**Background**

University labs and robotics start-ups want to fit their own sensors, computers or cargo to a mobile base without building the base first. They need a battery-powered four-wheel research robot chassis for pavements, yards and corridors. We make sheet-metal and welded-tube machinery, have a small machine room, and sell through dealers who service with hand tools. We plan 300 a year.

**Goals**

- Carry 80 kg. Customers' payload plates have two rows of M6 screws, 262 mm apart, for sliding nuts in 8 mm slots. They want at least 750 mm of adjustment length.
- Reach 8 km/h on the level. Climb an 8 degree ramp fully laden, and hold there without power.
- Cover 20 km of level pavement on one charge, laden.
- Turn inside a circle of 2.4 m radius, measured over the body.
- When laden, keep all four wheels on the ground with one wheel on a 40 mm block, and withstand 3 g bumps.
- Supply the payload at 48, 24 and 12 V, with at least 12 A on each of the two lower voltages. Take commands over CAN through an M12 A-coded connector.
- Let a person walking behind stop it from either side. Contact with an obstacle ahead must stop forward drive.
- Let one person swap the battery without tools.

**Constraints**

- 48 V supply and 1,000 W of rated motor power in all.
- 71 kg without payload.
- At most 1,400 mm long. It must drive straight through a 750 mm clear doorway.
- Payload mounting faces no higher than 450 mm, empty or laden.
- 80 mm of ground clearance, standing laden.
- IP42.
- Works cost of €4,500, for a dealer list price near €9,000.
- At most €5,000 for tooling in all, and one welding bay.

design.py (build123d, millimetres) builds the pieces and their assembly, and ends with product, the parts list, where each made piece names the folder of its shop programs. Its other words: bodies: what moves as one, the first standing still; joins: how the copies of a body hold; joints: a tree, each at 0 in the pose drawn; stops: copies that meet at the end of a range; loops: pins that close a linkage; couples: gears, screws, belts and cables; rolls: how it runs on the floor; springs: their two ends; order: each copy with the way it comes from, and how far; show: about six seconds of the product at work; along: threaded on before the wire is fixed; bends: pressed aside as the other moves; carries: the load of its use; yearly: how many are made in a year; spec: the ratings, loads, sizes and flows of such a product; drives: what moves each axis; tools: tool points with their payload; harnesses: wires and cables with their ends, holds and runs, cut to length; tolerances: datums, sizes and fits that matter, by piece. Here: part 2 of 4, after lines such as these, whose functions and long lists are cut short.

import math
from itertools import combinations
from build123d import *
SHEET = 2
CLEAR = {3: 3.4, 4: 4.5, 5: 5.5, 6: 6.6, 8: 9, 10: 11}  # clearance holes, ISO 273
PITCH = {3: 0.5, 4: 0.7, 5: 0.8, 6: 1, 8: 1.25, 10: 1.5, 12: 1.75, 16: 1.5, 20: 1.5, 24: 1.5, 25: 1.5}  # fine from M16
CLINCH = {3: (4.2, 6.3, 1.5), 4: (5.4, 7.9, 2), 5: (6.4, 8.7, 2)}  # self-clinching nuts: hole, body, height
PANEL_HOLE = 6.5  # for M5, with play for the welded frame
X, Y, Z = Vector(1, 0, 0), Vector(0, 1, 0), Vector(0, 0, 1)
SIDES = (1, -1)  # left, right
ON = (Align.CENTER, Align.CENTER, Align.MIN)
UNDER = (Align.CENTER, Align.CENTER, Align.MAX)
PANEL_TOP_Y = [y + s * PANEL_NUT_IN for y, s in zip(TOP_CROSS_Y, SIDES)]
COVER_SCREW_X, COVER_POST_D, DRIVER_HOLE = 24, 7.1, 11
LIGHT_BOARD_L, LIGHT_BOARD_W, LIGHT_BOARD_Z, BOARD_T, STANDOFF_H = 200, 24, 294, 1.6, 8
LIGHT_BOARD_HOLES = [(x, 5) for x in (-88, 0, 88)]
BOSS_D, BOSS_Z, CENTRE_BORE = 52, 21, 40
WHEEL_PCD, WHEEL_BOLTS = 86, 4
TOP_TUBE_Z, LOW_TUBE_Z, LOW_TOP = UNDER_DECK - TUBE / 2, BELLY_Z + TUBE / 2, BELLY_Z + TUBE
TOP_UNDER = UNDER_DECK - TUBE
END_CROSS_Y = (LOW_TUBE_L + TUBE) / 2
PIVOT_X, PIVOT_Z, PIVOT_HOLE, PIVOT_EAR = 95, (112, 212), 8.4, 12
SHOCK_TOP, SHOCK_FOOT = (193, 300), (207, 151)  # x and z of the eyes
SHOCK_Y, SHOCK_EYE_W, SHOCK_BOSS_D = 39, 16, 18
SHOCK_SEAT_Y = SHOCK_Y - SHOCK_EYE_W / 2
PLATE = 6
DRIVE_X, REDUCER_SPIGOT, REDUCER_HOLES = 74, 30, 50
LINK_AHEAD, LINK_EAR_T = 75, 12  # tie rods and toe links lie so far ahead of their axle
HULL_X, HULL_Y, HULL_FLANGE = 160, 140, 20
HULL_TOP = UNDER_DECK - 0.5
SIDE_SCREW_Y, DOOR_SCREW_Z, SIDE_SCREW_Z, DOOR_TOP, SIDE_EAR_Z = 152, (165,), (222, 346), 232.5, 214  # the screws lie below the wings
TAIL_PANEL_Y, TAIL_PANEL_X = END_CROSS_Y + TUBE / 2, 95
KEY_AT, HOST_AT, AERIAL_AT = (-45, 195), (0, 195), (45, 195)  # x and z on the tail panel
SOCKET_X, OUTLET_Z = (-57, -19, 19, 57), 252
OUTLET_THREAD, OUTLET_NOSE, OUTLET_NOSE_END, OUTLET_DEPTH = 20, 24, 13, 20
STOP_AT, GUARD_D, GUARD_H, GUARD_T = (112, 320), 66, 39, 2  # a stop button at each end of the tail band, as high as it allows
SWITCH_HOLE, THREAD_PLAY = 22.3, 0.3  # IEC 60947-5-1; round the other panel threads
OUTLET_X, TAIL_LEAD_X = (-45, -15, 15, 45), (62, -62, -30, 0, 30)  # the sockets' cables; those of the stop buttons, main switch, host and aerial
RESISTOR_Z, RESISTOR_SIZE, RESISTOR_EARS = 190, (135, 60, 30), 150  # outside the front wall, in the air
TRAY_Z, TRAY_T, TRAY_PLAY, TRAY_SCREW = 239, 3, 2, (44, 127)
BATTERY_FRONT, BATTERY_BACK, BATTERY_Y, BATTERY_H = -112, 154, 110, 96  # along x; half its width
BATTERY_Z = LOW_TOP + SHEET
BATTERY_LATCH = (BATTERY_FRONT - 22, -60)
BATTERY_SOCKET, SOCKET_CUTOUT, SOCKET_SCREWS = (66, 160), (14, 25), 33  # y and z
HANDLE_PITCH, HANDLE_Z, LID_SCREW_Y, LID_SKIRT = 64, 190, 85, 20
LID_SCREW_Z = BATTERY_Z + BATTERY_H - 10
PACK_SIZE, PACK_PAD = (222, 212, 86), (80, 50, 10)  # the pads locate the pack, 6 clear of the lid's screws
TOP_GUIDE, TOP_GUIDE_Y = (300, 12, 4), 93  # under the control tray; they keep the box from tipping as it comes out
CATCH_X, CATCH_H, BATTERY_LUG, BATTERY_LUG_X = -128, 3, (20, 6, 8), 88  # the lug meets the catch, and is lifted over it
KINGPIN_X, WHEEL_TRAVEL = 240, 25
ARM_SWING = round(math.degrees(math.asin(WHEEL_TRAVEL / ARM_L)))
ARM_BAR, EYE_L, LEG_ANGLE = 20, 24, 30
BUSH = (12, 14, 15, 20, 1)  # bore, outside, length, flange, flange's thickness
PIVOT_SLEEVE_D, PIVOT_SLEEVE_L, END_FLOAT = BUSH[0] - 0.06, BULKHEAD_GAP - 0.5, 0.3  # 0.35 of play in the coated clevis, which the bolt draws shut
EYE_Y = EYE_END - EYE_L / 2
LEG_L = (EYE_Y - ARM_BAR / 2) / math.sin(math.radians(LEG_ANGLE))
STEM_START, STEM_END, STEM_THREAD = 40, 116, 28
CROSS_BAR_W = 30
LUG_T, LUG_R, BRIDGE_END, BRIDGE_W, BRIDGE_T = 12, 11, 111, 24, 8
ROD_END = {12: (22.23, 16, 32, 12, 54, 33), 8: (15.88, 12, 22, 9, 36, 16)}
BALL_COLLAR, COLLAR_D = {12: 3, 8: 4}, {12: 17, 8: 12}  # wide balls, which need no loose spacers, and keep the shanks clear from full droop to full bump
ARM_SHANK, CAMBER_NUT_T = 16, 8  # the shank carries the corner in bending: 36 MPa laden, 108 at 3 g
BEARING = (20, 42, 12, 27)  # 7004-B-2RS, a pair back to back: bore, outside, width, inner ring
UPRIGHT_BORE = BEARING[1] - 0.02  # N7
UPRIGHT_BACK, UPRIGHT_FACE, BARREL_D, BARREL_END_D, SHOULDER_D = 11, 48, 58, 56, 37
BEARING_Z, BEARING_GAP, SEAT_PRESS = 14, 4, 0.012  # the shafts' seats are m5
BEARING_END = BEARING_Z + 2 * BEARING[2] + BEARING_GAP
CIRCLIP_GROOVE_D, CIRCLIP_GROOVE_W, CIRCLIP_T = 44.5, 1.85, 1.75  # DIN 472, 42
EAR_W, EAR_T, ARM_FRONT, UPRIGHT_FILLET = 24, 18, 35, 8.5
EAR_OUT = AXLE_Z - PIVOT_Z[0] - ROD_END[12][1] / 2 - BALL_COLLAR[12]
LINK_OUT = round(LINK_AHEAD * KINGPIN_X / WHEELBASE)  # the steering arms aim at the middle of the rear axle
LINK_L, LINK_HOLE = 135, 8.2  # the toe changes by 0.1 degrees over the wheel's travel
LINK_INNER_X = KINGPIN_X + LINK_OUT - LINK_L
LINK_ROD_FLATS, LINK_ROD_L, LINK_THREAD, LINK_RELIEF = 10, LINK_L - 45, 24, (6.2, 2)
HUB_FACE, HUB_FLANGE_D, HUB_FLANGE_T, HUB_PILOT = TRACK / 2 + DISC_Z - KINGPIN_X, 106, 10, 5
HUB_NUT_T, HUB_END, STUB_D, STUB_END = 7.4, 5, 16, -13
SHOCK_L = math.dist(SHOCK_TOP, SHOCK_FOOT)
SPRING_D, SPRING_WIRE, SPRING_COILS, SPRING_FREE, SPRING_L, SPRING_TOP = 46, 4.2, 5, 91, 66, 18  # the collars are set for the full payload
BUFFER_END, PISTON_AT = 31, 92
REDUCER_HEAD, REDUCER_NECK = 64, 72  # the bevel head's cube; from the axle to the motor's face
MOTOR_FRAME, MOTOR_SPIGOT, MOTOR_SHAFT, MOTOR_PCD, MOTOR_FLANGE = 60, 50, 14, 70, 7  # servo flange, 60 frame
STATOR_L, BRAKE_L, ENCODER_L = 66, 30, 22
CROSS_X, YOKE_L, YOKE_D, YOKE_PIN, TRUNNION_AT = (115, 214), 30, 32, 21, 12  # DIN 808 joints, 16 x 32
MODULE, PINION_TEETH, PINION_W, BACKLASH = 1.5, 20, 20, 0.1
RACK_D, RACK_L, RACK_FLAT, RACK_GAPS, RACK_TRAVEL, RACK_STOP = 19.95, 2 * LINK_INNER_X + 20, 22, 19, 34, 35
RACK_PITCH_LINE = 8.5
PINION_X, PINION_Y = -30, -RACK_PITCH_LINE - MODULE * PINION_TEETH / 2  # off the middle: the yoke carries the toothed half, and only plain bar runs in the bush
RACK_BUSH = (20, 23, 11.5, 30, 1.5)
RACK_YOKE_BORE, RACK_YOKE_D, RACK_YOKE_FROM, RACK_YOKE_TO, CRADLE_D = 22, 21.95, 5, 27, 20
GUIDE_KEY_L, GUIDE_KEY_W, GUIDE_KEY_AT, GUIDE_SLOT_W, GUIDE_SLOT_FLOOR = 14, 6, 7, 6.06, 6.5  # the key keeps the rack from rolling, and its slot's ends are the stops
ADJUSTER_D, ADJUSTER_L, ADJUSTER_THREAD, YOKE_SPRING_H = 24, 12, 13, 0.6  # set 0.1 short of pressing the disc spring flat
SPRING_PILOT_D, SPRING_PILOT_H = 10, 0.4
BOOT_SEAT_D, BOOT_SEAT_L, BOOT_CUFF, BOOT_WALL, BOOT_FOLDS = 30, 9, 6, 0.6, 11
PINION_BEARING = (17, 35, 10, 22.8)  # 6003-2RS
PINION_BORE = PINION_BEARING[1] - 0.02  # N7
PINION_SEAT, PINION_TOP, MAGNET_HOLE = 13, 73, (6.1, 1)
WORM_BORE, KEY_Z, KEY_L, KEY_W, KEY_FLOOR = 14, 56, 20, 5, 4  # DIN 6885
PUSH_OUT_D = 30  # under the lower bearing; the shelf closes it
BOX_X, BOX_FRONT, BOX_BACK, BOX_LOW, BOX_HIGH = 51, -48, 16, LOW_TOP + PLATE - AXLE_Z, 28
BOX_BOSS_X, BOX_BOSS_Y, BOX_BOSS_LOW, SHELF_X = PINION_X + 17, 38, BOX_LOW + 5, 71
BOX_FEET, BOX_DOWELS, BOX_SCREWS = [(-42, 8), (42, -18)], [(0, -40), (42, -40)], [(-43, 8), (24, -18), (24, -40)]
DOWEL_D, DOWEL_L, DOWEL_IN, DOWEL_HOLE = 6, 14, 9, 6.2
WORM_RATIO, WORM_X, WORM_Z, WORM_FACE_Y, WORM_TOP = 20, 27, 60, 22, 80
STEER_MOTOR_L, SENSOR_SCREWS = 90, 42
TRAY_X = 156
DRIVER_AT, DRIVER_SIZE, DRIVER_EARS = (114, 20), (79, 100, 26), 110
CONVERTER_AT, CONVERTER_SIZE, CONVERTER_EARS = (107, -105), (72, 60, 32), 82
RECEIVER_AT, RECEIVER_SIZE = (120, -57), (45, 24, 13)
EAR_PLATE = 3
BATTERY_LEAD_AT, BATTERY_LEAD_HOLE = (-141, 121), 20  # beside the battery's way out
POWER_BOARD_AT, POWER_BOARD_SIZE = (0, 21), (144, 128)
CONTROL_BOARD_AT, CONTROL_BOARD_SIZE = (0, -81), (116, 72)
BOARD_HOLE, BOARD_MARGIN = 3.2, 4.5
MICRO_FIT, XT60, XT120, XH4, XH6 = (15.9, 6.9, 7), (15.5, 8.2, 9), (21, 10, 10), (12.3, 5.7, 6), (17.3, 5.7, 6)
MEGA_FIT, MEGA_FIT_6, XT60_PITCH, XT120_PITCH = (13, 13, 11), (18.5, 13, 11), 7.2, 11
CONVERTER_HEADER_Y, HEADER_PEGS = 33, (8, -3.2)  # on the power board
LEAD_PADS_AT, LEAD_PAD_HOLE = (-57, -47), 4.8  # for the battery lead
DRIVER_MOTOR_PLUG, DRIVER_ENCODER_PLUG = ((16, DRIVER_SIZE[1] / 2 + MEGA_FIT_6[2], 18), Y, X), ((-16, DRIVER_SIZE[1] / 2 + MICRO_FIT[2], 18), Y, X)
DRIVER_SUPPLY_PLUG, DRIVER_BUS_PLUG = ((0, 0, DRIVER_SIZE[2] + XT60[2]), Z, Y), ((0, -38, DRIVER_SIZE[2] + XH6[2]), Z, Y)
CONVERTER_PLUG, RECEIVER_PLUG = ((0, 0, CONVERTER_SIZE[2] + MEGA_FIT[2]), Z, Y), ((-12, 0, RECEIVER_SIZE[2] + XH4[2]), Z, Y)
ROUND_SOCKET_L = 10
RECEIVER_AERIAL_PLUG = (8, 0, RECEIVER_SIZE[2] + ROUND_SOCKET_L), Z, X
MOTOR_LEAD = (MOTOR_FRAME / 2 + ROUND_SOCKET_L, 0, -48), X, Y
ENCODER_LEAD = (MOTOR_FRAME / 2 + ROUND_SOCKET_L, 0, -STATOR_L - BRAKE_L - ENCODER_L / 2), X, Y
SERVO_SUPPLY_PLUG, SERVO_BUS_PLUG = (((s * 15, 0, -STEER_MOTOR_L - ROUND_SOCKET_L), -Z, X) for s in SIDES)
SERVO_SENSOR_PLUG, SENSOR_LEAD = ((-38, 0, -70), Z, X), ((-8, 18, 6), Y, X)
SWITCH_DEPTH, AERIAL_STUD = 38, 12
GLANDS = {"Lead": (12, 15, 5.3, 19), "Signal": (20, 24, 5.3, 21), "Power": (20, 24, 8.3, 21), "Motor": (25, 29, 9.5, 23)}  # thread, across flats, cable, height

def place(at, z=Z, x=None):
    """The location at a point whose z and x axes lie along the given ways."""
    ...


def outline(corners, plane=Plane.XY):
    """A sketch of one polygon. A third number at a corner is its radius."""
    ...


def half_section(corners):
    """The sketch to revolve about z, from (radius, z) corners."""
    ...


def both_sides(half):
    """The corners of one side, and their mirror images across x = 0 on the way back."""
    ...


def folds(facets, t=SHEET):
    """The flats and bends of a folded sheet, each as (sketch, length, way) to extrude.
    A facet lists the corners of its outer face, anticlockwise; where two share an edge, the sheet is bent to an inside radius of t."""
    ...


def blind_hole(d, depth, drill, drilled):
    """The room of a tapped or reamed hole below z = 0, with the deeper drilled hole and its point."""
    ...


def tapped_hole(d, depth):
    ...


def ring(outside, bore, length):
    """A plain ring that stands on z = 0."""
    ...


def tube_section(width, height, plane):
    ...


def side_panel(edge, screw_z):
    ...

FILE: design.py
def make_side_plate():
    """Slides up under the wing, its slots behind the heads of two studs, and is screwed by its ears."""
    end, ear, (screw, stud), slot = HULL_Y + HULL_FLANGE, HULL_Y + SHEET, SIDE_SCREW_Z, 4.5
    fork_slot = [(SIDE_SCREW_Y + slot, HULL_TOP, 2), (SIDE_SCREW_Y + slot, stud - 5, 4), (SIDE_SCREW_Y - slot, stud - 5, 4), (SIDE_SCREW_Y - slot, HULL_TOP, 2)]
    return side_panel([(ear, DOOR_TOP + 0.5), (ear, SIDE_EAR_Z), (end, SIDE_EAR_Z, 3), (end, HULL_TOP, 1), *fork_slot], screw)


def socket_cutout():
    with BuildSketch() as cutout:
        RectangleRounded(*SOCKET_CUTOUT, 2)
        with GridLocations(0, SOCKET_SCREWS, 1, 2):
            Circle(CLINCH[3][0] / 2)
    return cutout.sketch


def make_tail_panel():
    x = TAIL_PANEL_X
    rows = [(PANEL_TOP_Y[1] - 10, TOP_UNDER), (TAIL_PANEL_Y, TOP_UNDER), (TAIL_PANEL_Y, LOW_TOP), (END_CROSS_Y - 10, LOW_TOP)]
    with BuildPart() as panel:
        for sketch, length, way in folds([[(-x, *a), (x, *a), (x, *b), (-x, *b)] for a, b in zip(rows, rows[1:])]):
            extrude(sketch, length, way)
        for y, z, d in ((PANEL_TOP_Y[1], TOP_UNDER, PANEL_HOLE), (END_CROSS_Y, LOW_TOP, CLINCH[5][0])):
            with Locations(*[(s * COVER_SCREW_X, y, z) for s in SIDES]):
                Hole(d / 2, SHEET)
        with BuildSketch(Plane.XZ.offset(-TAIL_PANEL_Y)):
            for spots, d in (([KEY_AT], SWITCH_HOLE), ([HOST_AT], 16 + THREAD_PLAY), ([AERIAL_AT], 12 + THREAD_PLAY),
                             ([(u, OUTLET_Z) for u in SOCKET_X], OUTLET_THREAD + THREAD_PLAY)):
                with Locations(*spots):
                    Circle(d / 2)
        extrude(amount=SHEET, mode=Mode.SUBTRACT)
    return panel.part


# ---------------------------------------------------------------- battery box

def make_battery_case():
    """An open box folded from one blank; its walls meet corner to corner."""
    x0, x1, y, z0, z1, relief = BATTERY_FRONT, BATTERY_BACK, BATTERY_Y, BATTERY_Z, BATTERY_Z + BATTERY_H, 5
    middle, floor, walls = Vector((x0 + x1) / 2, 0, z0), [], []
    for out, reach, half, gap in ((X, (x1 - x0) / 2, y, SHEET + 0.3), (-Y, y, (x1 - x0) / 2, SHEET + 0.3),
                                  (-X, (x1 - x0) / 2, y, SHEET + 0.3), (Y, y, (x1 - x0) / 2, SHEET + 0.3)):
        along = out.cross(Z)
        floor += [tuple(middle + out * u + along * v) for u, v in ((reach, relief - half), (reach, half - relief), (reach - relief, half - relief))]
        edge = both_sides([(half - relief, 0), (half - relief, relief + 1), (half - gap, relief + 1), (half - gap, z1 - z0)])
        walls.append([tuple(middle + out * reach - along * u + Z * v) for u, v in edge])
    with BuildPart() as case:
        for sketch, length, way in folds([floor, *walls]):
            extrude(sketch, length, way)
        with BuildSketch(Plane.YZ.offset(x0)):
            with Locations(BATTERY_SOCKET):
                add(socket_cutout())
            with Locations(*both_sides([(HANDLE_PITCH / 2, HANDLE_Z)])):
                Circle(CLEAR[4] / 2)
        extrude(amount=SHEET, mode=Mode.SUBTRACT)
        with Locations(*[place((0, s * LID_SCREW_Y, LID_SCREW_Z), X) for s in SIDES]):
            Hole(CLINCH[4][0] / 2)
    return case.part


def make_battery_lid():
    x0, x1, y, top = BATTERY_FRONT - SHEET, BATTERY_BACK + SHEET, BATTERY_Y, BATTERY_Z + BATTERY_H + 2 * SHEET
    rows = [(x0, top - LID_SKIRT), (x0, top), (x1, top), (x1, top - LID_SKIRT)]
    with BuildPart() as lid:
        for sketch, length, way in folds([[(a[0], y, a[1]), (a[0], -y, a[1]), (b[0], -y, b[1]), (b[0], y, b[1])] for a, b in zip(rows, rows[1:])]):
            extrude(sketch, length, way)
        with Locations(*[place((0, s * LID_SCREW_Y, LID_SCREW_Z), X) for s in SIDES]):
            Hole(CLEAR[4] / 2)
    return lid.part


def make_battery_foot():
    """Welded to the case's end; a thumb screw holds it down on the slide."""
    (x, y), low = BATTERY_LATCH, BATTERY_Z
    rows = [(BATTERY_FRONT, low + 28), (BATTERY_FRONT, low), (x - 11, low)]
    with BuildPart() as foot:
        for sketch, length, way in folds([[(a[0], y + 20, a[1]), (a[0], y - 20, a[1]), (b[0], y - 20, b[1]), (b[0], y + 20, b[1])] for a, b in zip(rows, rows[1:])]):
            extrude(sketch, length, way)
        with Locations((x, y, low)):
            Hole(PANEL_HOLE / 2)
    return foot.part


def make_battery_lug():
    with BuildPart() as lug:
        Box(*BATTERY_LUG, align=ON)
    return lug.part


def make_pack_pad():
    with BuildPart() as pad:
        with BuildSketch():
            RectangleRounded(*PACK_PAD[:2], 4)
        extrude(amount=PACK_PAD[2])
    return pad.part


def make_top_guide():
    length, width, t = TOP_GUIDE
    with BuildPart() as guide:
        extrude(outline(both_sides([(length / 2 - 6, -t), (length / 2, -1), (length / 2, 0)]), Plane.XZ), width / 2, both=True)
    return guide.part


def make_battery_pack():
    with BuildPart() as pack:
        Box(*PACK_SIZE, align=ON)
        fillet(pack.edges(), 4)
    return pack.part


def make_handle():
    half = HANDLE_PITCH / 2
    with BuildPart() as handle:
        extrude(outline(both_sides([(half - 5, 22, 5), (half - 5, 0), (half + 5, 0), (half + 5, 30, 12)]), Plane.XZ), 5, both=True)
        with GridLocations(HANDLE_PITCH, 0, 2, 1):
            Hole(4 / 2, 10)
    return handle.part


# ---------------------------------------------------------------- wishbones

def make_wishbone_eye():
    with BuildPart() as eye:
        Box(ARM_BAR, EYE_L, ARM_BAR)
        with Locations(Plane.XZ):
            Hole(BUSH[1] / 2)
    return eye.part


def make_wishbone_leg():
    """Along x, mitred to the eye at its start and to the stem at its end."""
    h, start, end = ARM_BAR / 2, math.tan(math.radians(LEG_ANGLE)), math.tan(math.radians(90 - LEG_ANGLE))
    with BuildPart() as leg:
        extrude(tube_section(ARM_BAR, ARM_BAR, Plane.YZ.offset(-ARM_BAR)), LEG_L + 2 * ARM_BAR)
        extrude(outline([(2 * h * start, -2 * h), (LEG_L - 2 * h * end, -2 * h), (LEG_L + 2 * h * end, 2 * h), (-2 * h * start, 2 * h)]),
                ARM_BAR, both=True, mode=Mode.INTERSECT)
    return leg.part


def make_wishbone_stem():
    with BuildPart() as stem:
        with Locations(((STEM_START + STEM_END) / 2, 0, 0)):
            Box(STEM_END - STEM_START, ARM_BAR, ARM_BAR)
        add(tapped_hole(ARM_SHANK, STEM_THREAD).moved(place((STEM_END, 0, 0), X)), mode=Mode.SUBTRACT)
    return stem.part


def make_straight_leg():
    """The rear lower wishbones have two parallel legs, with a cross bar between their ends."""
    with BuildPart() as leg:
        extrude(tube_section(ARM_BAR, ARM_BAR, Plane.YZ.offset(ARM_BAR / 2)), STEM_END - ARM_BAR / 2)
    return leg.part


def make_cross_bar():
    with BuildPart() as bar:
        with Locations((STEM_END - CROSS_BAR_W / 2, 0, 0)):
            Box(CROSS_BAR_W, 2 * EYE_Y - ARM_BAR, ARM_BAR)
        with Locations(place((STEM_END, 0, 0), X)):
            Hole(ARM_SHANK / 2)
    return bar.part


def make_pivot_sleeve():
    """The bolt clamps it between the bulkheads, and the wishbone's bushes turn on it."""
    with BuildPart() as sleeve:
        Cylinder(PIVOT_SLEEVE_D / 2, PIVOT_SLEEVE_L)
        chamfer(sleeve.edges().filter_by(GeomType.CIRCLE), 0.5)
        Hole(PIVOT_HOLE / 2)
    return sleeve.part


def make_shock_bridge():
    with BuildPart() as bridge:
        with Locations((BRIDGE_END - BRIDGE_W / 2, 0, ARM_BAR / 2)):
            Box(BRIDGE_W, 2 * SHOCK_SEAT_Y, BRIDGE_T, align=ON)
    return bridge.part


def make_shock_lug():
    foot, u, v = ARM_BAR / 2 + BRIDGE_T, SHOCK_FOOT[0] - PIVOT_X, SHOCK_FOOT[1] - PIVOT_Z[0]
    edge = [(BRIDGE_END - BRIDGE_W, foot), (BRIDGE_END, foot), (u + LUG_R, v - 7, 10), (u + LUG_R, v + LUG_R, 10), (u - 8, v + LUG_R, 10)]
    with BuildPart() as lug:
        extrude(outline(edge, Plane.XZ), LUG_T / 2, both=True)
        with Locations(place((u, 0, v), Y)):
            Hole(8 / 2)
    return lug.part


def flanged_bush(bore, outside, length, flange, t):
    with BuildPart() as bush:
        revolve(half_section([(bore / 2, t), (flange / 2, t), (flange / 2, 0), (outside / 2, 0), (outside / 2, t - length + 0.8),
                              (outside / 2 - 0.45, t - length), (bore / 2, t - length)]), Axis.Z)
    return bush.part


def rod_end_ball(size):
    """The bore lies along z."""
    ball_d, width = ROD_END[size][:2]
    with BuildPart() as ball:
        Sphere(ball_d / 2)
        Box(ball_d + 1, ball_d + 1, width, mode=Mode.INTERSECT)
        with Locations(*[place((0, 0, s * width / 2), Z * s) for s in SIDES]):
            Cylinder(COLLAR_D[size] / 2, BALL_COLLAR[size], align=ON)
        Hole(size / 2 + 0.01)
    return ball.part


def rod_end(size, male):
    """The shank points to -x."""
    ball_d, _, head, width, reach, thread = ROD_END[size]
    with BuildPart() as body:
        Cylinder(head / 2, width)
        fillet(body.edges().filter_by(GeomType.CIRCLE), 1.4)
        if male:
            revolve(outline([(-reach, 0), (-reach, ARM_SHANK / 2), (thread - reach, ARM_SHANK / 2), (3 - head / 2, width / 2 - 0.2), (3 - head / 2, 0)]), Axis.X)
        else:
            with Locations(place((-reach, 0, 0), X)):
                Cylinder(6.25, reach - head / 2 + 2, align=ON)
            with BuildSketch(Plane.YZ.offset(-reach)):
                RegularPolygon(14 / 2, 6, major_radius=False)
            extrude(amount=5)
            with Locations(place((-reach, 0, 0), X)):
                Hole(size / 2, thread)
        Sphere(ball_d / 2 + 0.03, mode=Mode.SUBTRACT)
    return body.part


def link_rod_end():
    """From the tip over the thread to the hexagon."""
    end, shoulder, r = LINK_ROD_L / 2, LINK_ROD_L / 2 - LINK_THREAD, LINK_ROD_FLATS / 2
    return [(3, end), (4, end - 1), (4, shoulder), (r - 0.2, shoulder), (r + 1, shoulder - 1.2)]


def make_link_rod():
    """Tie rod in front, toe link behind. The thread at +z is left-handed, so turning the hexagon sets the toe."""
    half, (floor, width) = link_rod_end(), LINK_RELIEF
    shoulder = half[2][1]
    half = [(0, half[0][1]), *half[:2], (4, shoulder + width), (floor / 2, shoulder + width), (floor / 2, shoulder), *half[3:]]
    with BuildPart() as rod:
        with BuildSketch():
            RegularPolygon(LINK_ROD_FLATS / 2, 6, major_radius=False)
        extrude(amount=LINK_ROD_L / 2, both=True)
        revolve(half_section([*half, *[(u, -v) for u, v in reversed(half)]]), Axis.Z, mode=Mode.INTERSECT)
    return rod.part


# ---------------------------------------------------------------- uprights and hubs

def upright_outline():
    """Seen along the axle: the barrel, the steering arm toward -x and the ears for the ball joints along y."""
    with BuildSketch() as shape:
        Circle(BARREL_D / 2)
        Rectangle(LINK_AHEAD + 10, LINK_EAR_T, align=(Align.MAX, Align.CENTER))
        Rectangle(EAR_W, 2 * EAR_OUT)
        fillet([v for v in shape.vertices() if abs(math.hypot(v.X, v.Y) - BARREL_D / 2) < 0.01 and abs(v.Y) > 1], UPRIGHT_FILLET)
    return shape.sketch


def make_upright():
    with BuildPart() as upright:
        extrude(Plane.XY.offset(UPRIGHT_BACK) * upright_outline(), ARM_FRONT - UPRIGHT_BACK)
        with Locations((0, 0, ARM_FRONT)):
            Cylinder(BARREL_END_D / 2, UPRIGHT_FACE - ARM_FRONT, align=ON)
        with Locations((0, 0, UPRIGHT_BACK)), GridLocations(0, 2 * EAR_OUT - EAR_T, 1, 2):
            Box(EAR_W, EAR_T, UPRIGHT_BACK + EAR_W / 2, align=UNDER)
        seat, slot = UPRIGHT_BORE / 2, CIRCLIP_GROOVE_D / 2
        revolve(half_section([(0, UPRIGHT_BACK), (SHOULDER_D / 2, UPRIGHT_BACK), (SHOULDER_D / 2, BEARING_Z), (seat, BEARING_Z), (seat, BEARING_END),
                              (slot, BEARING_END), (slot, BEARING_END + CIRCLIP_GROOVE_W), (seat, BEARING_END + CIRCLIP_GROOVE_W),
                              (seat, UPRIGHT_FACE - 0.5), (seat + 0.5, UPRIGHT_FACE), (0, UPRIGHT_FACE)]), Axis.Z, mode=Mode.SUBTRACT)
        with Locations(place((0, 0, 0), Y)):
            Hole(12 / 2)
        with Locations(place((-LINK_AHEAD, 0, LINK_OUT), Y)):
            Hole(LINK_HOLE / 2)
    return upright.part


def hub_spindle(driven):
    """The hub's inboard side, from its tip to the flange's rim: drive stub, M20 x 1 thread, relief, bearing seat and shoulder."""
    r, seat, back = BEARING[0] / 2, (BEARING[0] + SEAT_PRESS) / 2, HUB_FACE - HUB_FLANGE_T
    stub = [(STUB_D / 2 - 1, STUB_END), (STUB_D / 2 - 0.01, STUB_END + 1), (STUB_D / 2 - 0.01, HUB_END)] * driven
    return [*stub, (r - 0.8, HUB_END), (r, HUB_END + 0.8), (r, BEARING_Z), (r - 0.8, BEARING_Z), (r - 0.8, BEARING_Z + 2), (seat, BEARING_Z + 2),
            (seat, BEARING_END), (13, BEARING_END), (13, back - 3), (16, back), (HUB_FLANGE_D / 2 - 0.5, back), (HUB_FLANGE_D / 2, back + 0.5)]


def hub_front():
    """The hub's outboard side, from the wheel's pilot to the flange's rim."""
    pilot = CENTRE_BORE / 2 - 0.05
    return [(pilot - 1, HUB_FACE + HUB_PILOT), (pilot, HUB_FACE + HUB_PILOT - 1), (pilot, HUB_FACE), (HUB_FLANGE_D / 2 - 0.5, HUB_FACE), (HUB_FLANGE_D / 2, HUB_FACE - 0.5)]


def hub(driven):
    edge = hub_spindle(driven) + hub_front()[::-1]
    with BuildPart() as part:
        revolve(half_section([(0, edge[0][1]), *edge, (0, edge[-1][1])]), Axis.Z)
        with PolarLocations(WHEEL_PCD / 2, WHEEL_BOLTS):
            Hole(10 / 2)
        if driven:
            with Locations(place((0, 0, CROSS_X[1] + YOKE_PIN - KINGPIN_X), X)):
                Hole(6 / 2)
    return part.part


def make_front_hub():
    return hub(False)


def make_rear_hub():
    return hub(True)


def make_inner_spacer():
    return ring(26, BEARING[0] + 0.2, BEARING_GAP)


def make_outer_spacer():
    return ring(BEARING[1] - 0.2, SHOULDER_D, BEARING_GAP)


def inner_ring(bore, outside, width, split):
    return ring(split, bore, width)


def outer_ring(bore, outside, width, split):
    with BuildPart() as part:
        Cylinder(outside / 2, width, align=ON)
        chamfer(part.edges().filter_by(GeomType.CIRCLE), 0.3)
        Hole(split / 2 + 0.1)
    return part.part


def make_circlip():
    with BuildPart() as clip:
        with BuildSketch():
            Circle(CIRCLIP_GROOVE_D / 2)
            with Locations((0, -0.7)):
                Circle(CIRCLIP_GROOVE_D / 2 - 3.4, mode=Mode.SUBTRACT)
            with Locations(*both_sides([(6.2, -17.9)])):
                Circle(2.8)
                Circle(2.5 / 2, mode=Mode.SUBTRACT)
            with Locations((0, -20)):
                Rectangle(7.1, 10, mode=Mode.SUBTRACT)
        extrude(amount=CIRCLIP_T)
    return clip.part


def make_hub_nut():
    """Its narrow face bears on the inner ring at z = 0; the rolled collar at its back holds the nylon ring that locks it."""
    with BuildPart() as nut:
        revolve(half_section([(10, 0), (13, 0), (16, 1.7), (16, 5), (13.5, 5), (13.5, HUB_NUT_T, 1), (10, HUB_NUT_T)]), Axis.Z)
        with PolarLocations(16, 4):
            Box(4, 4, 2 * HUB_NUT_T, mode=Mode.SUBTRACT)
    return nut.part


# ---------------------------------------------------------------- shocks

def shock_stroke(swing):
    """How far the shock shortens when the wishbone rises by that angle."""
    lug = Vector(SHOCK_FOOT[0] - PIVOT_X, SHOCK_FOOT[1] - PIVOT_Z[0]).rotate(Axis.Z, swing)
    return SHOCK_L - math.dist(SHOCK_TOP, (PIVOT_X + lug.X, PIVOT_Z[0] + lug.Y))


def make_damper_rod():
    """Top eye, spring seat, bump buffer, rod and piston."""
    pilot = SPRING_D / 2 - SPRING_WIRE - 0.5
    with BuildPart() as rod:
        with Locations(Plane.XZ):
            Cylinder(14, SHOCK_EYE_W - 0.2)
        fillet(rod.edges().filter_by(GeomType.CIRCLE), 1.5)
        revolve(half_section([(0, -9), (7, -9), (7, -14), (SPRING_D / 2, -15), (SPRING_D / 2, -SPRING_TOP), (pilot, -SPRING_TOP), (pilot, -21), (10, -21),
                              (9, -BUFFER_END), (5, -BUFFER_END), (5, -PISTON_AT), (7.9, -PISTON_AT), (7.9, -PISTON_AT - 6), (0, -PISTON_AT - 6)]), Axis.Z)
        with Locations(Plane.XZ):
            Hole(10.06 / 2)
    return rod.part

def make_damper_body():
    """Cylinder with the preload collar and the lower eye. The buffer meets its top at full bump, the piston its gland at full droop."""
    top, gland = -BUFFER_END - shock_stroke(ARM_SWING), -PISTON_AT - shock_stroke(-ARM_SWING)
    seat, pilot = -SPRING_TOP - SPRING_L, SPRING_D / 2 - SPRING_WIRE - 0.5
    with BuildPart() as body:
        with Locations(place((0, 0, -SHOCK_L), Y)):
            Cylinder(12, SHOCK_EYE_W - 0.2)
        fillet(body.edges().filter_by(GeomType.CIRCLE), 1.5)
        revolve(half_section([(5.05, top), (10, top), (10, seat + 3), (pilot, seat + 3), (pilot, seat), (SPRING_D / 2, seat), (SPRING_D / 2, seat - 3), (10, seat - 5),
                              (10, -123), (7, -127), (7, 8 - SHOCK_L), (0, 8 - SHOCK_L), (0, -120), (7.95, -120), (7.95, gland), (5.05, gland)]), Axis.Z)
        with Locations(place((0, 0, -SHOCK_L), Y)):
            Hole(10.06 / 2)
    return body.part


def make_spring():
    return ring(SPRING_D, SPRING_D - 2 * SPRING_WIRE, SPRING_L)  # the room of the coils as fitted


# ---------------------------------------------------------------- rear drives; motors lie along z, their face on z = 0

def motor_section(z):
    """The 60 frame, with its corners cut back for the flange screws."""
    with BuildSketch(Plane.XY.offset(z)) as section:
        Rectangle(MOTOR_FRAME, MOTOR_FRAME)
        with GridLocations(MOTOR_FRAME, MOTOR_FRAME, 2, 2):
            RectangleRounded(21, 21, 5, mode=Mode.SUBTRACT)
    return section.sketch


def motor_housing(length):
    with BuildPart() as housing:
        with BuildSketch():
            RectangleRounded(MOTOR_FRAME, MOTOR_FRAME, 4)
            with PolarLocations(MOTOR_PCD / 2, 4, 45):
                Circle(CLEAR[5] / 2, mode=Mode.SUBTRACT)
        extrude(amount=-MOTOR_FLANGE)
        extrude(motor_section(0), -length)
        Cylinder(MOTOR_SPIGOT / 2 - 0.01, 3, align=ON)
        revolve(half_section([(0, 3), (7.05, 3), (7.05, -11), (15.5, -11), (15.5, -53), (5.05, -53), (5.05, -STATOR_L), (0, -STATOR_L)]), Axis.Z, mode=Mode.SUBTRACT)
    return housing.part


def rotor(tail):
    with BuildPart() as part:
        revolve(half_section([(0, 28), (MOTOR_SHAFT / 2 - 0.5, 28), (MOTOR_SHAFT / 2, 27.5), (MOTOR_SHAFT / 2, -12), (15, -12), (15, -52), (5, -52), (5, -tail), (0, -tail)]), Axis.Z)
    return part.part


def socket_shroud(at, out, row, size):
    """A connector's shroud whose mouth is at that point: size is its width along the row, its height and its length."""
    with BuildPart(mode=Mode.PRIVATE) as shroud:
        with Locations(place(at, out, row)):
            Box(size[0] + 3, size[1] + 3, size[2], align=UNDER)
            Box(size[0] + 0.4, size[1] + 0.4, size[2] - 0.5, align=UNDER, mode=Mode.SUBTRACT)
    return shroud.part


def round_socket(at, out, row, d):
    """A sealed round socket, or the boss of a potted lead, whose mouth is at that point."""
    with BuildPart(mode=Mode.PRIVATE) as boss:
        with Locations(place(at, out, row)):
            Cylinder(d / 2, ROUND_SOCKET_L, align=UNDER)
    return boss.part


def make_drive_stator():
    with BuildPart() as stator:
        add(motor_housing(STATOR_L))
        add(round_socket(*MOTOR_LEAD, 17))
    return stator.part


def make_drive_rotor():
    return rotor(STATOR_L + BRAKE_L + 12)


def make_drive_brake():
    with BuildPart() as brake:
        extrude(motor_section(-STATOR_L), -BRAKE_L)
        Hole(10.2 / 2, STATOR_L + BRAKE_L)
    return brake.part


def make_drive_encoder():
    top = -STATOR_L - BRAKE_L
    with BuildPart() as encoder:
        extrude(motor_section(top), -ENCODER_L)
        Hole(10.2 / 2, 14 - top)
        add(round_socket(*ENCODER_LEAD, 12))
    return encoder.part


def motor_seat():
    """A reducer's input flange, below z = 0."""
    with BuildPart(mode=Mode.PRIVATE) as seat:
        with BuildSketch():
            RectangleRounded(MOTOR_FRAME, MOTOR_FRAME, 4)
            with PolarLocations(MOTOR_PCD / 2, 4, 45):
                Circle(5 / 2, mode=Mode.SUBTRACT)
        extrude(amount=-10)
        Hole(MOTOR_SPIGOT / 2, 3.5)
    return seat.part


REDUCER_INPUT = place((-REDUCER_HEAD / 2, -REDUCER_NECK, 0), -Y)


def make_reducer_case():
    """The output lies along +x, from the mounting face at x = 0."""
    with BuildPart() as case:
        Box(REDUCER_HEAD, REDUCER_HEAD, REDUCER_HEAD, align=(Align.MAX, Align.CENTER, Align.CENTER))
        chamfer(case.edges().filter_by(Axis.X), 3)
        add(motor_seat().moved(REDUCER_INPUT))
        with Locations(REDUCER_INPUT * Pos(0, 0, -10)):
            Cylinder(58 / 2, REDUCER_NECK - REDUCER_HEAD / 2 - 10, align=UNDER)  # planetary stage
        with Locations(Plane.YZ):
            Cylinder(REDUCER_SPIGOT / 2, 4, align=ON)
            Hole(20.1 / 2, 50)
            with GridLocations(REDUCER_HOLES, REDUCER_HOLES, 2, 2):
                Hole(6 / 2, 13)
        with Locations(REDUCER_INPUT):
            Hole(26.1 / 2, REDUCER_NECK)
    return case.part


def input_shaft(length, outside):
    """A reducer's input, whose collet grips the motor's shaft; in the motor's coordinates."""
    with BuildPart() as shaft:
        revolve(half_section([(MOTOR_SHAFT / 2, 5), (outside / 2, 5), (outside / 2, length - 5), (outside / 2 - 5, length), (0, length), (0, 29), (MOTOR_SHAFT / 2, 29)]), Axis.Z)
    return shaft.part


def make_reducer_output():
    with BuildPart() as shaft:
        with Locations(place((-49, 0, 0), X)):
            Cylinder(20 / 2, 55, align=ON)
            Cylinder(STUB_D / 2 - 0.01, 49 + CROSS_X[0] - 13 - DRIVE_X, align=ON)
        chamfer(shaft.edges().sort_by(Axis.X)[-1], 1)
        with Locations(place((CROSS_X[0] - YOKE_PIN - DRIVE_X, 0, 0), Z)):
            Hole(6 / 2)
    return shaft.part


def fork(length):
    """One half of a universal joint about its cross: the hub lies along +z, the trunnions along x."""
    with BuildPart(mode=Mode.PRIVATE) as part:
        extrude(outline(both_sides([(5.5, -5.5, 5), (5.5, 5), (8, 11), (YOKE_D / 2, 14), (YOKE_D / 2, length)]), Plane.YZ), YOKE_D / 2, both=True)
        Cylinder(YOKE_D / 2 - 0.1, 2 * length, mode=Mode.INTERSECT)
        Box(19, YOKE_D, 21, mode=Mode.SUBTRACT)
        with Locations(Plane.YZ):
            Hole(6.06 / 2)
    return part.part


def make_shaft_yoke():
    with BuildPart() as yoke:
        add(fork(YOKE_L))
        with Locations((0, 0, YOKE_L)):
            Hole(STUB_D / 2, 18)
        with Locations(place((0, 0, YOKE_PIN), X), place((0, 0, YOKE_PIN), Y)):
            Hole(6 / 2)
    return yoke.part


def make_shaft_cross():
    with BuildPart() as cross:
        Box(12, 12, 9)
        with Locations(Plane.YZ, Plane.XZ):
            Cylinder(6 / 2, YOKE_D - 2)
            Cylinder(8 / 2, 18.9)
    return cross.part


def make_shaft_sleeve():
    with BuildPart() as sleeve:
        add(fork(20))
        with BuildSketch(Plane.XY.offset(20)):
            Circle(24 / 2)
            RegularPolygon(15.1 / 2, 6, major_radius=False, mode=Mode.SUBTRACT)
        extrude(amount=50)
    return sleeve.part


def make_shaft_bar():
    with BuildPart() as bar:
        add(fork(20))
        with BuildSketch(Plane.XY.offset(20)):
            RegularPolygon(15 / 2, 6, major_radius=False)
        extrude(amount=52)
    return bar.part


# ---------------------------------------------------------------- steering

def make_rack():
    """Nickel plated, for its flat ends stand out of the boots."""
    pitch, slant, floor = math.pi * MODULE, math.tan(math.radians(20)), 1.25 * MODULE
    half_gap = pitch / 4 + BACKLASH / 2
    with BuildPart() as rack:
        with Locations(Plane.YZ):
            Cylinder(RACK_D / 2, RACK_L)
        with BuildSketch():
            with Locations((PINION_X, -RACK_PITCH_LINE)), GridLocations(pitch, 0, RACK_GAPS, 1):
                add(outline(both_sides([(half_gap + 2 * slant, -2), (half_gap - floor * slant, floor)])))
        extrude(amount=RACK_D, both=True, mode=Mode.SUBTRACT)
        with BuildSketch(Plane.XZ.offset(-GUIDE_SLOT_FLOOR)):
            with Locations((PINION_X, 0)):
                SlotOverall(2 * RACK_STOP + GUIDE_KEY_L, GUIDE_SLOT_W)
        extrude(amount=-RACK_D, mode=Mode.SUBTRACT)
        with Locations(*[(s * RACK_L / 2, 0, k * (LINK_EAR_T + RACK_D) / 2) for s in SIDES for k in SIDES]):
            Box(2 * RACK_FLAT, RACK_D, RACK_D, mode=Mode.SUBTRACT)
        with GridLocations(2 * LINK_INNER_X, 0, 2, 1):
            Hole(LINK_HOLE / 2)
    return rack.part


def pinion_outline():
    """Involute teeth of 20 degrees; one points along +y."""
    pitch_r = MODULE * PINION_TEETH / 2
    base, root, tip = pitch_r * math.cos(math.radians(20)), pitch_r - 1.25 * MODULE, pitch_r + MODULE

    def unrolled(r):
        pressure = math.acos(min(base / r, 1))
        return math.tan(pressure) - pressure

    def spot(r, tooth, side):
        half = (math.pi * MODULE / 2 - BACKLASH) / (2 * pitch_r) + unrolled(pitch_r) - unrolled(r)
        return Vector(0, r).rotate(Axis.Z, 360 * tooth / PINION_TEETH + side * math.degrees(half))

    with BuildSketch() as teeth:
        with BuildLine():
            for k in range(PINION_TEETH):
                for side in SIDES:
                    ThreePointArc(*[spot(r, k, side) for r in (base, pitch_r, tip)])
                Line(spot(tip, k, -1), spot(tip, k, 1))
                Polyline(spot(base, k, 1), spot(root, k, 1), spot(root, k + 1, -1), spot(base, k + 1, -1))
        make_face()
    return teeth.sketch


def pinion_ends():
    """The pinion shaft's lower and upper end, each from its tip to the teeth."""
    seat, end = (PINION_BEARING[0] + SEAT_PRESS) / 2, PINION_SEAT + PINION_BEARING[2]
    collar = [(seat, PINION_SEAT), (11, PINION_SEAT), (11, PINION_W / 2)]
    return ([(r, -z) for r, z in [(seat - 0.5, end + 1), (seat, end + 0.5), *collar]],
            [(6.5, PINION_TOP), (6.99, PINION_TOP - 0.5), (6.99, WORM_Z - 16), (8.3, WORM_Z - 16), (8.3, end + 2), (seat, end + 1), *collar])


def make_pinion():
    lower, upper = pinion_ends()
    with BuildPart() as pinion:
        revolve(half_section([(0, lower[0][1]), *lower, *upper[::-1], (0, PINION_TOP)]), Axis.Z)
        extrude(pinion_outline(), PINION_W / 2, both=True)
        with BuildSketch(Plane.YZ.offset(KEY_FLOOR)):
            with Locations((0, KEY_Z)):
                SlotOverall(KEY_L, KEY_W, 90)
        extrude(amount=KEY_W, mode=Mode.SUBTRACT)
        with Locations((0, 0, PINION_TOP)):
            Hole(MAGNET_HOLE[0] / 2, MAGNET_HOLE[1])  # centres the angle sensor's diametral magnet
    return pinion.part


def make_key():
    with BuildPart() as key:
        with BuildSketch(Plane.YZ.offset(KEY_FLOOR)):
            SlotOverall(KEY_L, KEY_W, 90)
        extrude(amount=KEY_W)
    return key.part


def make_rack_yoke():
    """Along z from the rack's axis. Its cradle presses the rack into the pinion."""
    r = RACK_YOKE_D / 2
    with BuildPart() as yoke:
        revolve(half_section([(0, RACK_YOKE_FROM), (r - 0.5, RACK_YOKE_FROM), (r, RACK_YOKE_FROM + 0.5), (r, RACK_YOKE_TO), (0, RACK_YOKE_TO)]), Axis.Z)
        with Locations((0, 0, RACK_YOKE_TO)):
            Cylinder(SPRING_PILOT_D / 2, SPRING_PILOT_H, align=ON)
        with Locations(Plane.YZ):
            Hole(CRADLE_D / 2)
        with BuildSketch():
            SlotOverall(GUIDE_KEY_L, GUIDE_KEY_W)
        extrude(amount=GUIDE_KEY_AT + GUIDE_KEY_W, mode=Mode.SUBTRACT)
    return yoke.part


def make_guide_key():
    with BuildPart() as key:
        with BuildSketch():
            SlotOverall(GUIDE_KEY_L, GUIDE_KEY_W)
        extrude(amount=GUIDE_KEY_W)
    return key.part


def make_yoke_spring():
    """As fitted."""
    with BuildPart() as disc:
        revolve(half_section([(10, 0), (10, 0.5), (5.1, YOKE_SPRING_H), (5.1, YOKE_SPRING_H - 0.5)]), Axis.Z)
    return disc.part


def make_yoke_adjuster():
    with BuildPart() as plug:
        Cylinder(ADJUSTER_D / 2, ADJUSTER_L, align=ON)
        chamfer(plug.edges().filter_by(GeomType.CIRCLE), 1)
        with BuildSketch(Plane.XY.offset(ADJUSTER_L)):
            RegularPolygon(12 / 2, 6, major_radius=False)
        extrude(amount=-7, mode=Mode.SUBTRACT)
    return plug.part


BOOT_L = RACK_L / 2 - RACK_FLAT - BOX_X


def make_rack_boot():
    """Along z from the housing's end, with a band clamp on each cuff. The large cuff is stretched on its seat."""
    seat, bar, t = BOOT_SEAT_D / 2 - 0.1, RACK_D / 2, BOOT_WALL
    first, last, root = BOOT_SEAT_L + RACK_BUSH[4] + 0.8, BOOT_L - BOOT_CUFF, bar + 0.3
    half = (last - first) / BOOT_FOLDS / 2
    crests = [first + (2 * k + 1) * half for k in range(BOOT_FOLDS)]
    outer, inner = ([(r, z + s * w) for z in crests for s in (-1, 1) for r, w in flank[::-s]]
                    for flank in ([(root + t, half - 0.2), (seat, t + 0.1)], [(root, half - t), (seat - t, 0.2)]))
    with BuildPart() as boot:
        revolve(half_section([(seat, 0), (seat + t, 0), (seat + t, first), *outer, (root + t, BOOT_L), (bar, BOOT_L), (bar, last),
                              *inner[::-1], (root, first - t), (seat, first - t)]), Axis.Z)
        for r, z in ((seat + t, 1), (root + t, last + 1)):
            revolve(half_section([(r, z), (r + 0.5, z), (r + 0.5, z + 4), (r, z + 4)]), Axis.Z)
    return boot.part


def housing_outline(end):
    return outline([(-end, BOX_FRONT), (end, BOX_FRONT), (end, BOX_BACK), (BOX_BOSS_X, BOX_BACK, 11), (BOX_BOSS_X, BOX_BOSS_Y), (-end, BOX_BOSS_Y)])


def make_steering_housing():
    seat, shoulder = PINION_BORE / 2, -PINION_SEAT - PINION_BEARING[2]
    with BuildPart() as housing:
        extrude(Plane.XY.offset(BOX_LOW) * housing_outline(BOX_X), BOX_HIGH - BOX_LOW, Z)
        with Locations((0, BOX_BACK, BOX_BOSS_LOW)):  # the yoke's boss reaches through the bulkhead's window
            Box(2 * BOX_X, BOX_BOSS_Y, BOX_BOSS_LOW - BOX_LOW, align=(Align.CENTER, Align.MIN, Align.MAX), mode=Mode.SUBTRACT)
        with Locations(Plane.YZ):
            Cylinder(BOOT_SEAT_D / 2, 2 * (BOX_X + BOOT_SEAT_L))
            Hole(RACK_BUSH[1] / 2)
        with Locations((PINION_X, PINION_Y, BOX_HIGH)):
            CounterBoreHole(PUSH_OUT_D / 2, seat, BOX_HIGH - shoulder)
            Cone(seat, seat + 0.5, 0.5, align=UNDER, mode=Mode.SUBTRACT)
        with Locations(place((PINION_X, BOX_BOSS_Y, 0), Y)):
            Hole(RACK_YOKE_BORE / 2, BOX_BOSS_Y - 2)
            CounterBoreHole((ADJUSTER_D - PITCH[ADJUSTER_D]) / 2, ADJUSTER_D / 2, ADJUSTER_THREAD, ADJUSTER_THREAD + 2 * PITCH[ADJUSTER_D])
        for x, y in BOX_FEET:
            add(tapped_hole(8, 16).moved(place((x, y, BOX_LOW), -Z)), mode=Mode.SUBTRACT)
        for x, y in BOX_SCREWS:
            add(tapped_hole(6, 12).moved(place((x, y, BOX_HIGH))), mode=Mode.SUBTRACT)
        for x, y in BOX_DOWELS:
            add(blind_hole(DOWEL_D, DOWEL_IN, DOWEL_D - 0.2, DOWEL_IN + 2).moved(place((x, y, BOX_LOW), -Z)), mode=Mode.SUBTRACT)
    return housing.part


WORM_INPUT = place((WORM_X, WORM_FACE_Y, WORM_Z), Y)


def make_worm_case():
    """Its spigot ends just over the pinion's upper bearing, and keeps it in."""
    spigot_end = PINION_SEAT + PINION_BEARING[2] + 0.2
    with BuildPart() as case:
        with BuildSketch(Plane.XY.offset(BOX_HIGH)):
            add(outline([(-20, BOX_FRONT, 6), (61, BOX_FRONT, 6), (61, 1, 6), (-5, 1), (-5, 15, 4), (-20, 15, 4)]))
            with Locations(*[(x - PINION_X, y) for x, y in BOX_SCREWS]):
                Circle(CLEAR[6] / 2, mode=Mode.SUBTRACT)
        extrude(amount=PLATE)
        with Locations((0, PINION_Y, BOX_HIGH)):
            Cylinder(27, WORM_TOP - BOX_HIGH, align=ON)
            Cylinder(PINION_BEARING[1] / 2 - 0.02, BOX_HIGH - spigot_end, align=UNDER)
        add(motor_seat().moved(WORM_INPUT))
        with Locations(WORM_INPUT * Pos(0, 0, -10)):
            Cylinder(17, 66, align=UNDER)
        with Locations(WORM_INPUT):
            Hole(18.1 / 2, 68)
        with Locations((0, PINION_Y, WORM_Z)):
            Cylinder(18.5, 18, mode=Mode.SUBTRACT)
            Hole(25.1 / 2)
        with Locations(*[(0, PINION_Y + s * SENSOR_SCREWS / 2, WORM_TOP) for s in SIDES]):
            Hole(3 / 2, 7)
    return case.part


def make_worm_wheel():
    """Hollow output shaft, keyed; its teeth are inside the unit."""
    with BuildPart() as wheel:
        Cylinder(25 / 2, 32)
        Cylinder(17.5, 16)
        Hole(WORM_BORE / 2)
        Box(9.3, 5.02, 32, align=(Align.MIN, Align.CENTER, Align.CENTER), mode=Mode.SUBTRACT)
    return wheel.part


def make_steering_stator():
    """Servo with its controller in the tail."""
    with BuildPart() as stator:
        add(motor_housing(STEER_MOTOR_L))
        add(round_socket(*SERVO_SUPPLY_PLUG, 12))
        add(round_socket(*SERVO_BUS_PLUG, 12))
        with Locations(Vector(SERVO_SENSOR_PLUG[0]) - Z * ROUND_SOCKET_L):
            Box(17, 14, 10, align=UNDER)
        add(round_socket(*SERVO_SENSOR_PLUG, 8))
    return stator.part


def make_angle_sensor():
    with BuildPart() as sensor:
        with BuildSketch():
            SlotOverall(50, 14, 90)
            with GridLocations(0, SENSOR_SCREWS, 1, 2):
                Circle(CLEAR[3] / 2, mode=Mode.SUBTRACT)
        extrude(amount=3)
        Cylinder(15, 10, align=ON)
        Cylinder(25 / 2, 3.5, align=UNDER)
        add(round_socket(*SENSOR_LEAD, 7))
    return sensor.part


# ---------------------------------------------------------------- electrics

def corner_holes(size, at=(0, 0)):
    return [(at[0] + s * (size[0] / 2 - BOARD_MARGIN), at[1] + k * (size[1] / 2 - BOARD_MARGIN)) for s in SIDES for k in SIDES]


BOARD_POSTS = corner_holes(POWER_BOARD_SIZE, POWER_BOARD_AT) + corner_holes(CONTROL_BOARD_SIZE, CONTROL_BOARD_AT)
UNIT_SCREWS = ([(s * DRIVER_AT[0], DRIVER_AT[1] + k * DRIVER_EARS / 2) for s in SIDES for k in SIDES]
               + [(s * CONVERTER_AT[0] + k * CONVERTER_EARS / 2, CONVERTER_AT[1]) for s in SIDES for k in SIDES])


def make_control_tray():
    """Spreads the drivers' heat, and slides in from the right with all the electrics on it. Boards, fuses and plugs are reached through the hatch."""
    fixings = [(s * TRAY_SCREW[0], k * TRAY_SCREW[1]) for s in SIDES for k in SIDES]
    with BuildPart() as tray:
        with BuildSketch(Plane.XY.offset(TRAY_Z)):
            RectangleRounded(2 * TRAY_X, 2 * (HULL_Y - TRAY_PLAY), 8)
            for spots, d in ((BOARD_POSTS, CLINCH[3][0]), (UNIT_SCREWS, CLINCH[4][0]), (fixings, CLINCH[5][0]), ([BATTERY_LEAD_AT], BATTERY_LEAD_HOLE)):
                with Locations(*spots):
                    Circle(d / 2, mode=Mode.SUBTRACT)
        extrude(amount=-TRAY_T)
    return tray.part


def board(size, holes):
    with BuildPart() as part:
        with BuildSketch():
            Rectangle(*size)
            with Locations(*holes):
                Circle(BOARD_HOLE / 2, mode=Mode.SUBTRACT)
        extrude(amount=BOARD_T)
    return part.part


def make_power_board():
    with BuildPart() as part:
        add(board(POWER_BOARD_SIZE, corner_holes(POWER_BOARD_SIZE)))
        with Locations(*[(x + s * HEADER_PEGS[0], CONVERTER_HEADER_Y + HEADER_PEGS[1]) for x in OUTLET_X[2:] for s in SIDES]):
            Hole(3 / 2)
        with Locations(LEAD_PADS_AT), GridLocations(0, XT120_PITCH, 1, 2):
            Hole(LEAD_PAD_HOLE / 2)
    return part.part


def make_control_board():
    return board(CONTROL_BOARD_SIZE, corner_holes(CONTROL_BOARD_SIZE))


def make_light_board():
    return board((LIGHT_BOARD_L, LIGHT_BOARD_W), LIGHT_BOARD_HOLES)


def make_servo_driver():
    width, length, height = DRIVER_SIZE
    with BuildPart() as driver:
        Box(width, length, height, align=ON)
        Box(width, DRIVER_EARS + 8, EAR_PLATE, align=ON)
        with GridLocations(0, DRIVER_EARS, 1, 2):
            Hole(CLEAR[4] / 2)
        add(socket_shroud(*DRIVER_MOTOR_PLUG, MEGA_FIT_6))
        add(socket_shroud(*DRIVER_ENCODER_PLUG, MICRO_FIT))
        add(socket_shroud(*DRIVER_SUPPLY_PLUG, XT60))
        with Locations(DRIVER_SUPPLY_PLUG[0]), GridLocations(0, XT60_PITCH, 1, 2):
            Cylinder(3.5 / 2, XT60[2], align=UNDER)
        add(socket_shroud(*DRIVER_BUS_PLUG, XH6))
    return driver.part


def make_converter():
    length, width, height = CONVERTER_SIZE
    with BuildPart() as converter:
        Box(length, width, height, align=ON)
        Box(CONVERTER_EARS + 10, 20, EAR_PLATE, align=ON)
        with GridLocations(CONVERTER_EARS, 0, 2, 1):
            Hole(CLEAR[4] / 2)
        with Locations(*[(0, s * y, height) for s in SIDES for y in (13, 19, 25)]):
            Box(length, 3.5, 8, align=UNDER, mode=Mode.SUBTRACT)  # fins
        add(socket_shroud(*CONVERTER_PLUG, MEGA_FIT))
    return converter.part


def make_receiver():
    with BuildPart() as receiver:
        Box(*RECEIVER_SIZE, align=ON)
        fillet(receiver.edges().filter_by(Axis.Z), 3)
        add(socket_shroud(*RECEIVER_PLUG, XH4))
        add(round_socket(*RECEIVER_AERIAL_PLUG, 6.35))  # SMA
    return receiver.part


def make_brake_resistor():
    length, width, height = RESISTOR_SIZE
    with BuildPart() as resistor:
        extrude(outline(both_sides([(width / 2, 0), (width / 2, height - 8), (width / 2 - 8, height)]), Plane.YZ), length / 2, both=True)
        Box(RESISTOR_EARS + 15, 40, EAR_PLATE, align=ON)
        with GridLocations(RESISTOR_EARS, 0, 2, 1):
            Hole(CLEAR[4] / 2)
        with Locations((0, 0, height)), GridLocations(0, 8, 1, 5):
            Box(length, 4, 2, align=UNDER, mode=Mode.SUBTRACT)  # fins
    return resistor.part


def make_battery_socket():
    """Its female contacts lie 3 deep in the insulator. Panel parts have the panel's outer face at z = 0."""
    with BuildPart() as socket:
        with BuildSketch():
            RectangleRounded(SOCKET_CUTOUT[0] + 4, SOCKET_SCREWS + 7, 4)
            with GridLocations(0, SOCKET_SCREWS, 1, 2):
                Circle(CLEAR[3] / 2, mode=Mode.SUBTRACT)
        extrude(amount=EAR_PLATE)
        with BuildSketch():
            RectangleRounded(SOCKET_CUTOUT[0] - 0.4, SOCKET_CUTOUT[1] - 0.4, 2)
        extrude(amount=-10)
        with BuildSketch(Plane.XY.offset(EAR_PLATE)):
            Rectangle(XT120[1] + 0.4, XT120[0] + 0.4)
            Rectangle(XT120[1] - 2, XT120[0] - 2, mode=Mode.SUBTRACT)
            with GridLocations(0, XT120_PITCH, 1, 2):
                Circle(2.5)
        extrude(amount=-XT120[2], mode=Mode.SUBTRACT)
    return socket.part


def outlet(pins):
    """A round sealed socket with sunk female contacts, a keyway, and a thread for the plug's ring or the cap."""
    with BuildPart() as socket:
        revolve(half_section([(0, OUTLET_NOSE_END), (OUTLET_NOSE / 2, OUTLET_NOSE_END), (OUTLET_NOSE / 2, EAR_PLATE), (14.5, EAR_PLATE), (14.5, 0),
                              (OUTLET_THREAD / 2, 0), (OUTLET_THREAD / 2, -11), (7, -OUTLET_DEPTH), (0, -OUTLET_DEPTH)]), Axis.Z)
        with BuildSketch(Plane.XY.offset(OUTLET_NOSE_END)):
            Circle(9.5)
            Rectangle(2.5, 10.5, align=(Align.CENTER, Align.MIN))
            Circle(8, mode=Mode.SUBTRACT)
            with PolarLocations(4.5, pins, 90 + 180 / pins):
                Circle(1.6)
        extrude(amount=-9, mode=Mode.SUBTRACT)
    return socket.part


def make_outlet_cap():
    with BuildPart() as cap:
        revolve(half_section([(0, OUTLET_NOSE_END), (OUTLET_NOSE / 2, OUTLET_NOSE_END), (OUTLET_NOSE / 2, 5), (14.5, 5), (14.5, OUTLET_NOSE_END + 3, 2), (0, OUTLET_NOSE_END + 3)]), Axis.Z)
        with PolarLocations(15.5, 12):
            Cylinder(1.8, 2 * OUTLET_NOSE_END, align=ON, mode=Mode.SUBTRACT)
    return cap.part


def make_aerial():
    with BuildPart() as aerial:
        revolve(half_section([(0, -AERIAL_STUD), (6, -AERIAL_STUD), (6, 0), (20, 0), (18, 24, 10), (0, 24)]), Axis.Z)
    return aerial.part


def make_stop_guard():
    """Its two cheeks stand 3 beyond the button and meet a wall first; a hand comes in between them."""
    r = GUARD_D / 2
    with BuildPart() as guard:
        revolve(half_section([(SWITCH_HOLE / 2, 0), (r, 0, 3), (r + 3, GUARD_H), (r, GUARD_H), (r - 3, GUARD_T), (SWITCH_HOLE / 2, GUARD_T)]), Axis.Z)
        extrude(outline(both_sides([(22, 6, 4), (r - 1, GUARD_H + 1)]), Plane.XZ), GUARD_D, both=True, mode=Mode.SUBTRACT)
    return guard.part


def make_switch_body():
    """22 mm panel switch, its contacts in a sealed back."""
    with BuildPart() as body:
        revolve(half_section([(0, 4), (9.1, 4), (9.1, 11), (14.75, 11, 1.2), (14.75, 0), (11, 0), (11, -14), (10, -14),
                              (10, ROUND_SOCKET_L - SWITCH_DEPTH, 2), (6, ROUND_SOCKET_L - SWITCH_DEPTH), (6, -SWITCH_DEPTH), (0, -SWITCH_DEPTH)]), Axis.Z)
    return body.part


def make_stop_head():
    with BuildPart() as head:
        revolve(half_section([(0, 9), (9, 9), (9, 20), (20, 20, 1.5), (20, 34, 9), (0, 34)]), Axis.Z)
    return head.part


def make_switch_knob():
    with BuildPart() as knob:
        with Locations((0, 0, 14)):
            Cylinder(9.05, 10, align=UNDER)
            Box(6, 22, 12, align=ON)
    return knob.part


def make_host_socket():
    """M12, A-coded, IEC 61076-2-101."""
    with BuildPart() as socket:
        with BuildSketch():
            RegularPolygon(19 / 2, 6, major_radius=False)
        extrude(amount=4)
        Cylinder(15 / 2, 13, align=ON)
        Cylinder(16 / 2, 10, align=UNDER)
        revolve(half_section([(4.1, 5), (6, 5), (6, 13), (4.1, 13)]), Axis.Z, mode=Mode.SUBTRACT)
    return socket.part


def gland(kind):
    size, flats, cable, height = GLANDS[kind]
    with BuildPart() as part:
        revolve(half_section([(0, -9), (size / 2, -9), (size / 2, 9), (flats / 2 - 0.2, 9), (flats / 2 - 0.2, height, 4), (0, height)]), Axis.Z)
        with BuildSketch(Plane.XY, Plane.XY.offset(9)):
            RegularPolygon(flats / 2, 6, major_radius=False)
        extrude(amount=5)
        Hole(cable / 2)
    return part.part


def grommet(hole, bore, panel):
    with BuildPart() as part:
        revolve(half_section([(bore / 2, 2), (hole / 2 + 2.5, 2, 0.8), (hole / 2 + 2.5, 0), (hole / 2, 0), (hole / 2, -panel), (hole / 2 + 0.8, -panel),
                              (hole / 2 - 1, -panel - 4), (bore / 2, -panel - 4)]), Axis.Z)
    return part.part


# ---------------------------------------------------------------- fasteners

def socket_screw(d, length, head, key):
    """head: the corners of its section from the shank to its top."""
    top = head[-1][1]
    with BuildPart() as screw:
        revolve(half_section([(0, -length), (0.4 * d, -length), (d / 2, 0.1 * d - length), *head, (0, top)]), Axis.Z)
        with BuildSketch(Plane.XY.offset(top)):
            RegularPolygon(key / 2, 6, major_radius=False)
        extrude(amount=-0.55 * key, mode=Mode.SUBTRACT)
    return screw.part


def cap_screw(d, length):
    head, key = {3: (5.5, 2.5), 5: (8.5, 4), 6: (10, 5), 8: (13, 6)}[d]
    return socket_screw(d, length, [(d / 2, 0), (head / 2, 0), (head / 2, 0.9 * d), (head / 2 - 0.1 * d, d)], key)


def button_screw(d, length):
    head, key = {4: (7.6, 2.5), 5: (9.5, 3), 6: (10.5, 4)}[d]
    return socket_screw(d, length, [(d / 2, 0), (head / 2, 0), (head / 2, 0.1 * d), (0.38 * head, 0.38 * d), (0.42 * d, 0.55 * d)], key)


def sunk_screw(length):
    return socket_screw(3, length, [(1.5, -1.86), (3.36, 0)], 2)


def shoulder_screw():
    """ISO 7379; the shoulder's end is at z = 0."""
    return socket_screw(8, 13, [(4, 0), (5, 0), (5, SHOCK_EYE_W), (8, SHOCK_EYE_W), (8, SHOCK_EYE_W + 6.4), (7.4, SHOCK_EYE_W + 7)], 5)


def plate_stud():
    """A low shoulder screw; the side plate slides under its head."""
    return socket_screw(5, 6, [(2.5, 0), (4, 0), (4, SHEET + 0.3), (6.5, SHEET + 0.8), (6.5, 5), (6, 5.5)], 3)


def dowel():
    with BuildPart() as pin:
        Cylinder(DOWEL_D / 2, DOWEL_L, align=ON)
        chamfer(pin.edges().filter_by(GeomType.CIRCLE), 0.6)
    return pin.part


def hex_bolt(d, length, flats, height, flange=0):
    r = d / 2
    with BuildPart() as bolt:
        with BuildSketch():
            RegularPolygon(flats / 2, 6, major_radius=False)
        extrude(amount=height)
        revolve(half_section([(0, 0), (flats, 0), (flats, height - 0.29 * flats), (flats / 2 - 0.2, height), (0, height)]), Axis.Z, mode=Mode.INTERSECT)
        collar = [(flange / 2, 0), (flange / 2, 1.5), (r, 4)] if flange else [(r, 1)]
        revolve(half_section([(0, -length), (r - 1, -length), (r, 1 - length), (r, 0), *collar, (0, collar[-1][1])]), Axis.Z)
    return bolt.part


def nut(d, flats, height, insert=0):
    with BuildPart() as part:
        with BuildSketch():
            RegularPolygon(flats / 2, 6, major_radius=False)
        extrude(amount=height - insert)
        Cylinder(flats / 2 - 0.4, height, align=ON)
        Hole(d / 2)
    return part.part


def lock_nut():
    """ISO 7040 M8."""
    return nut(8, 13, 9.2, insert=2.4)
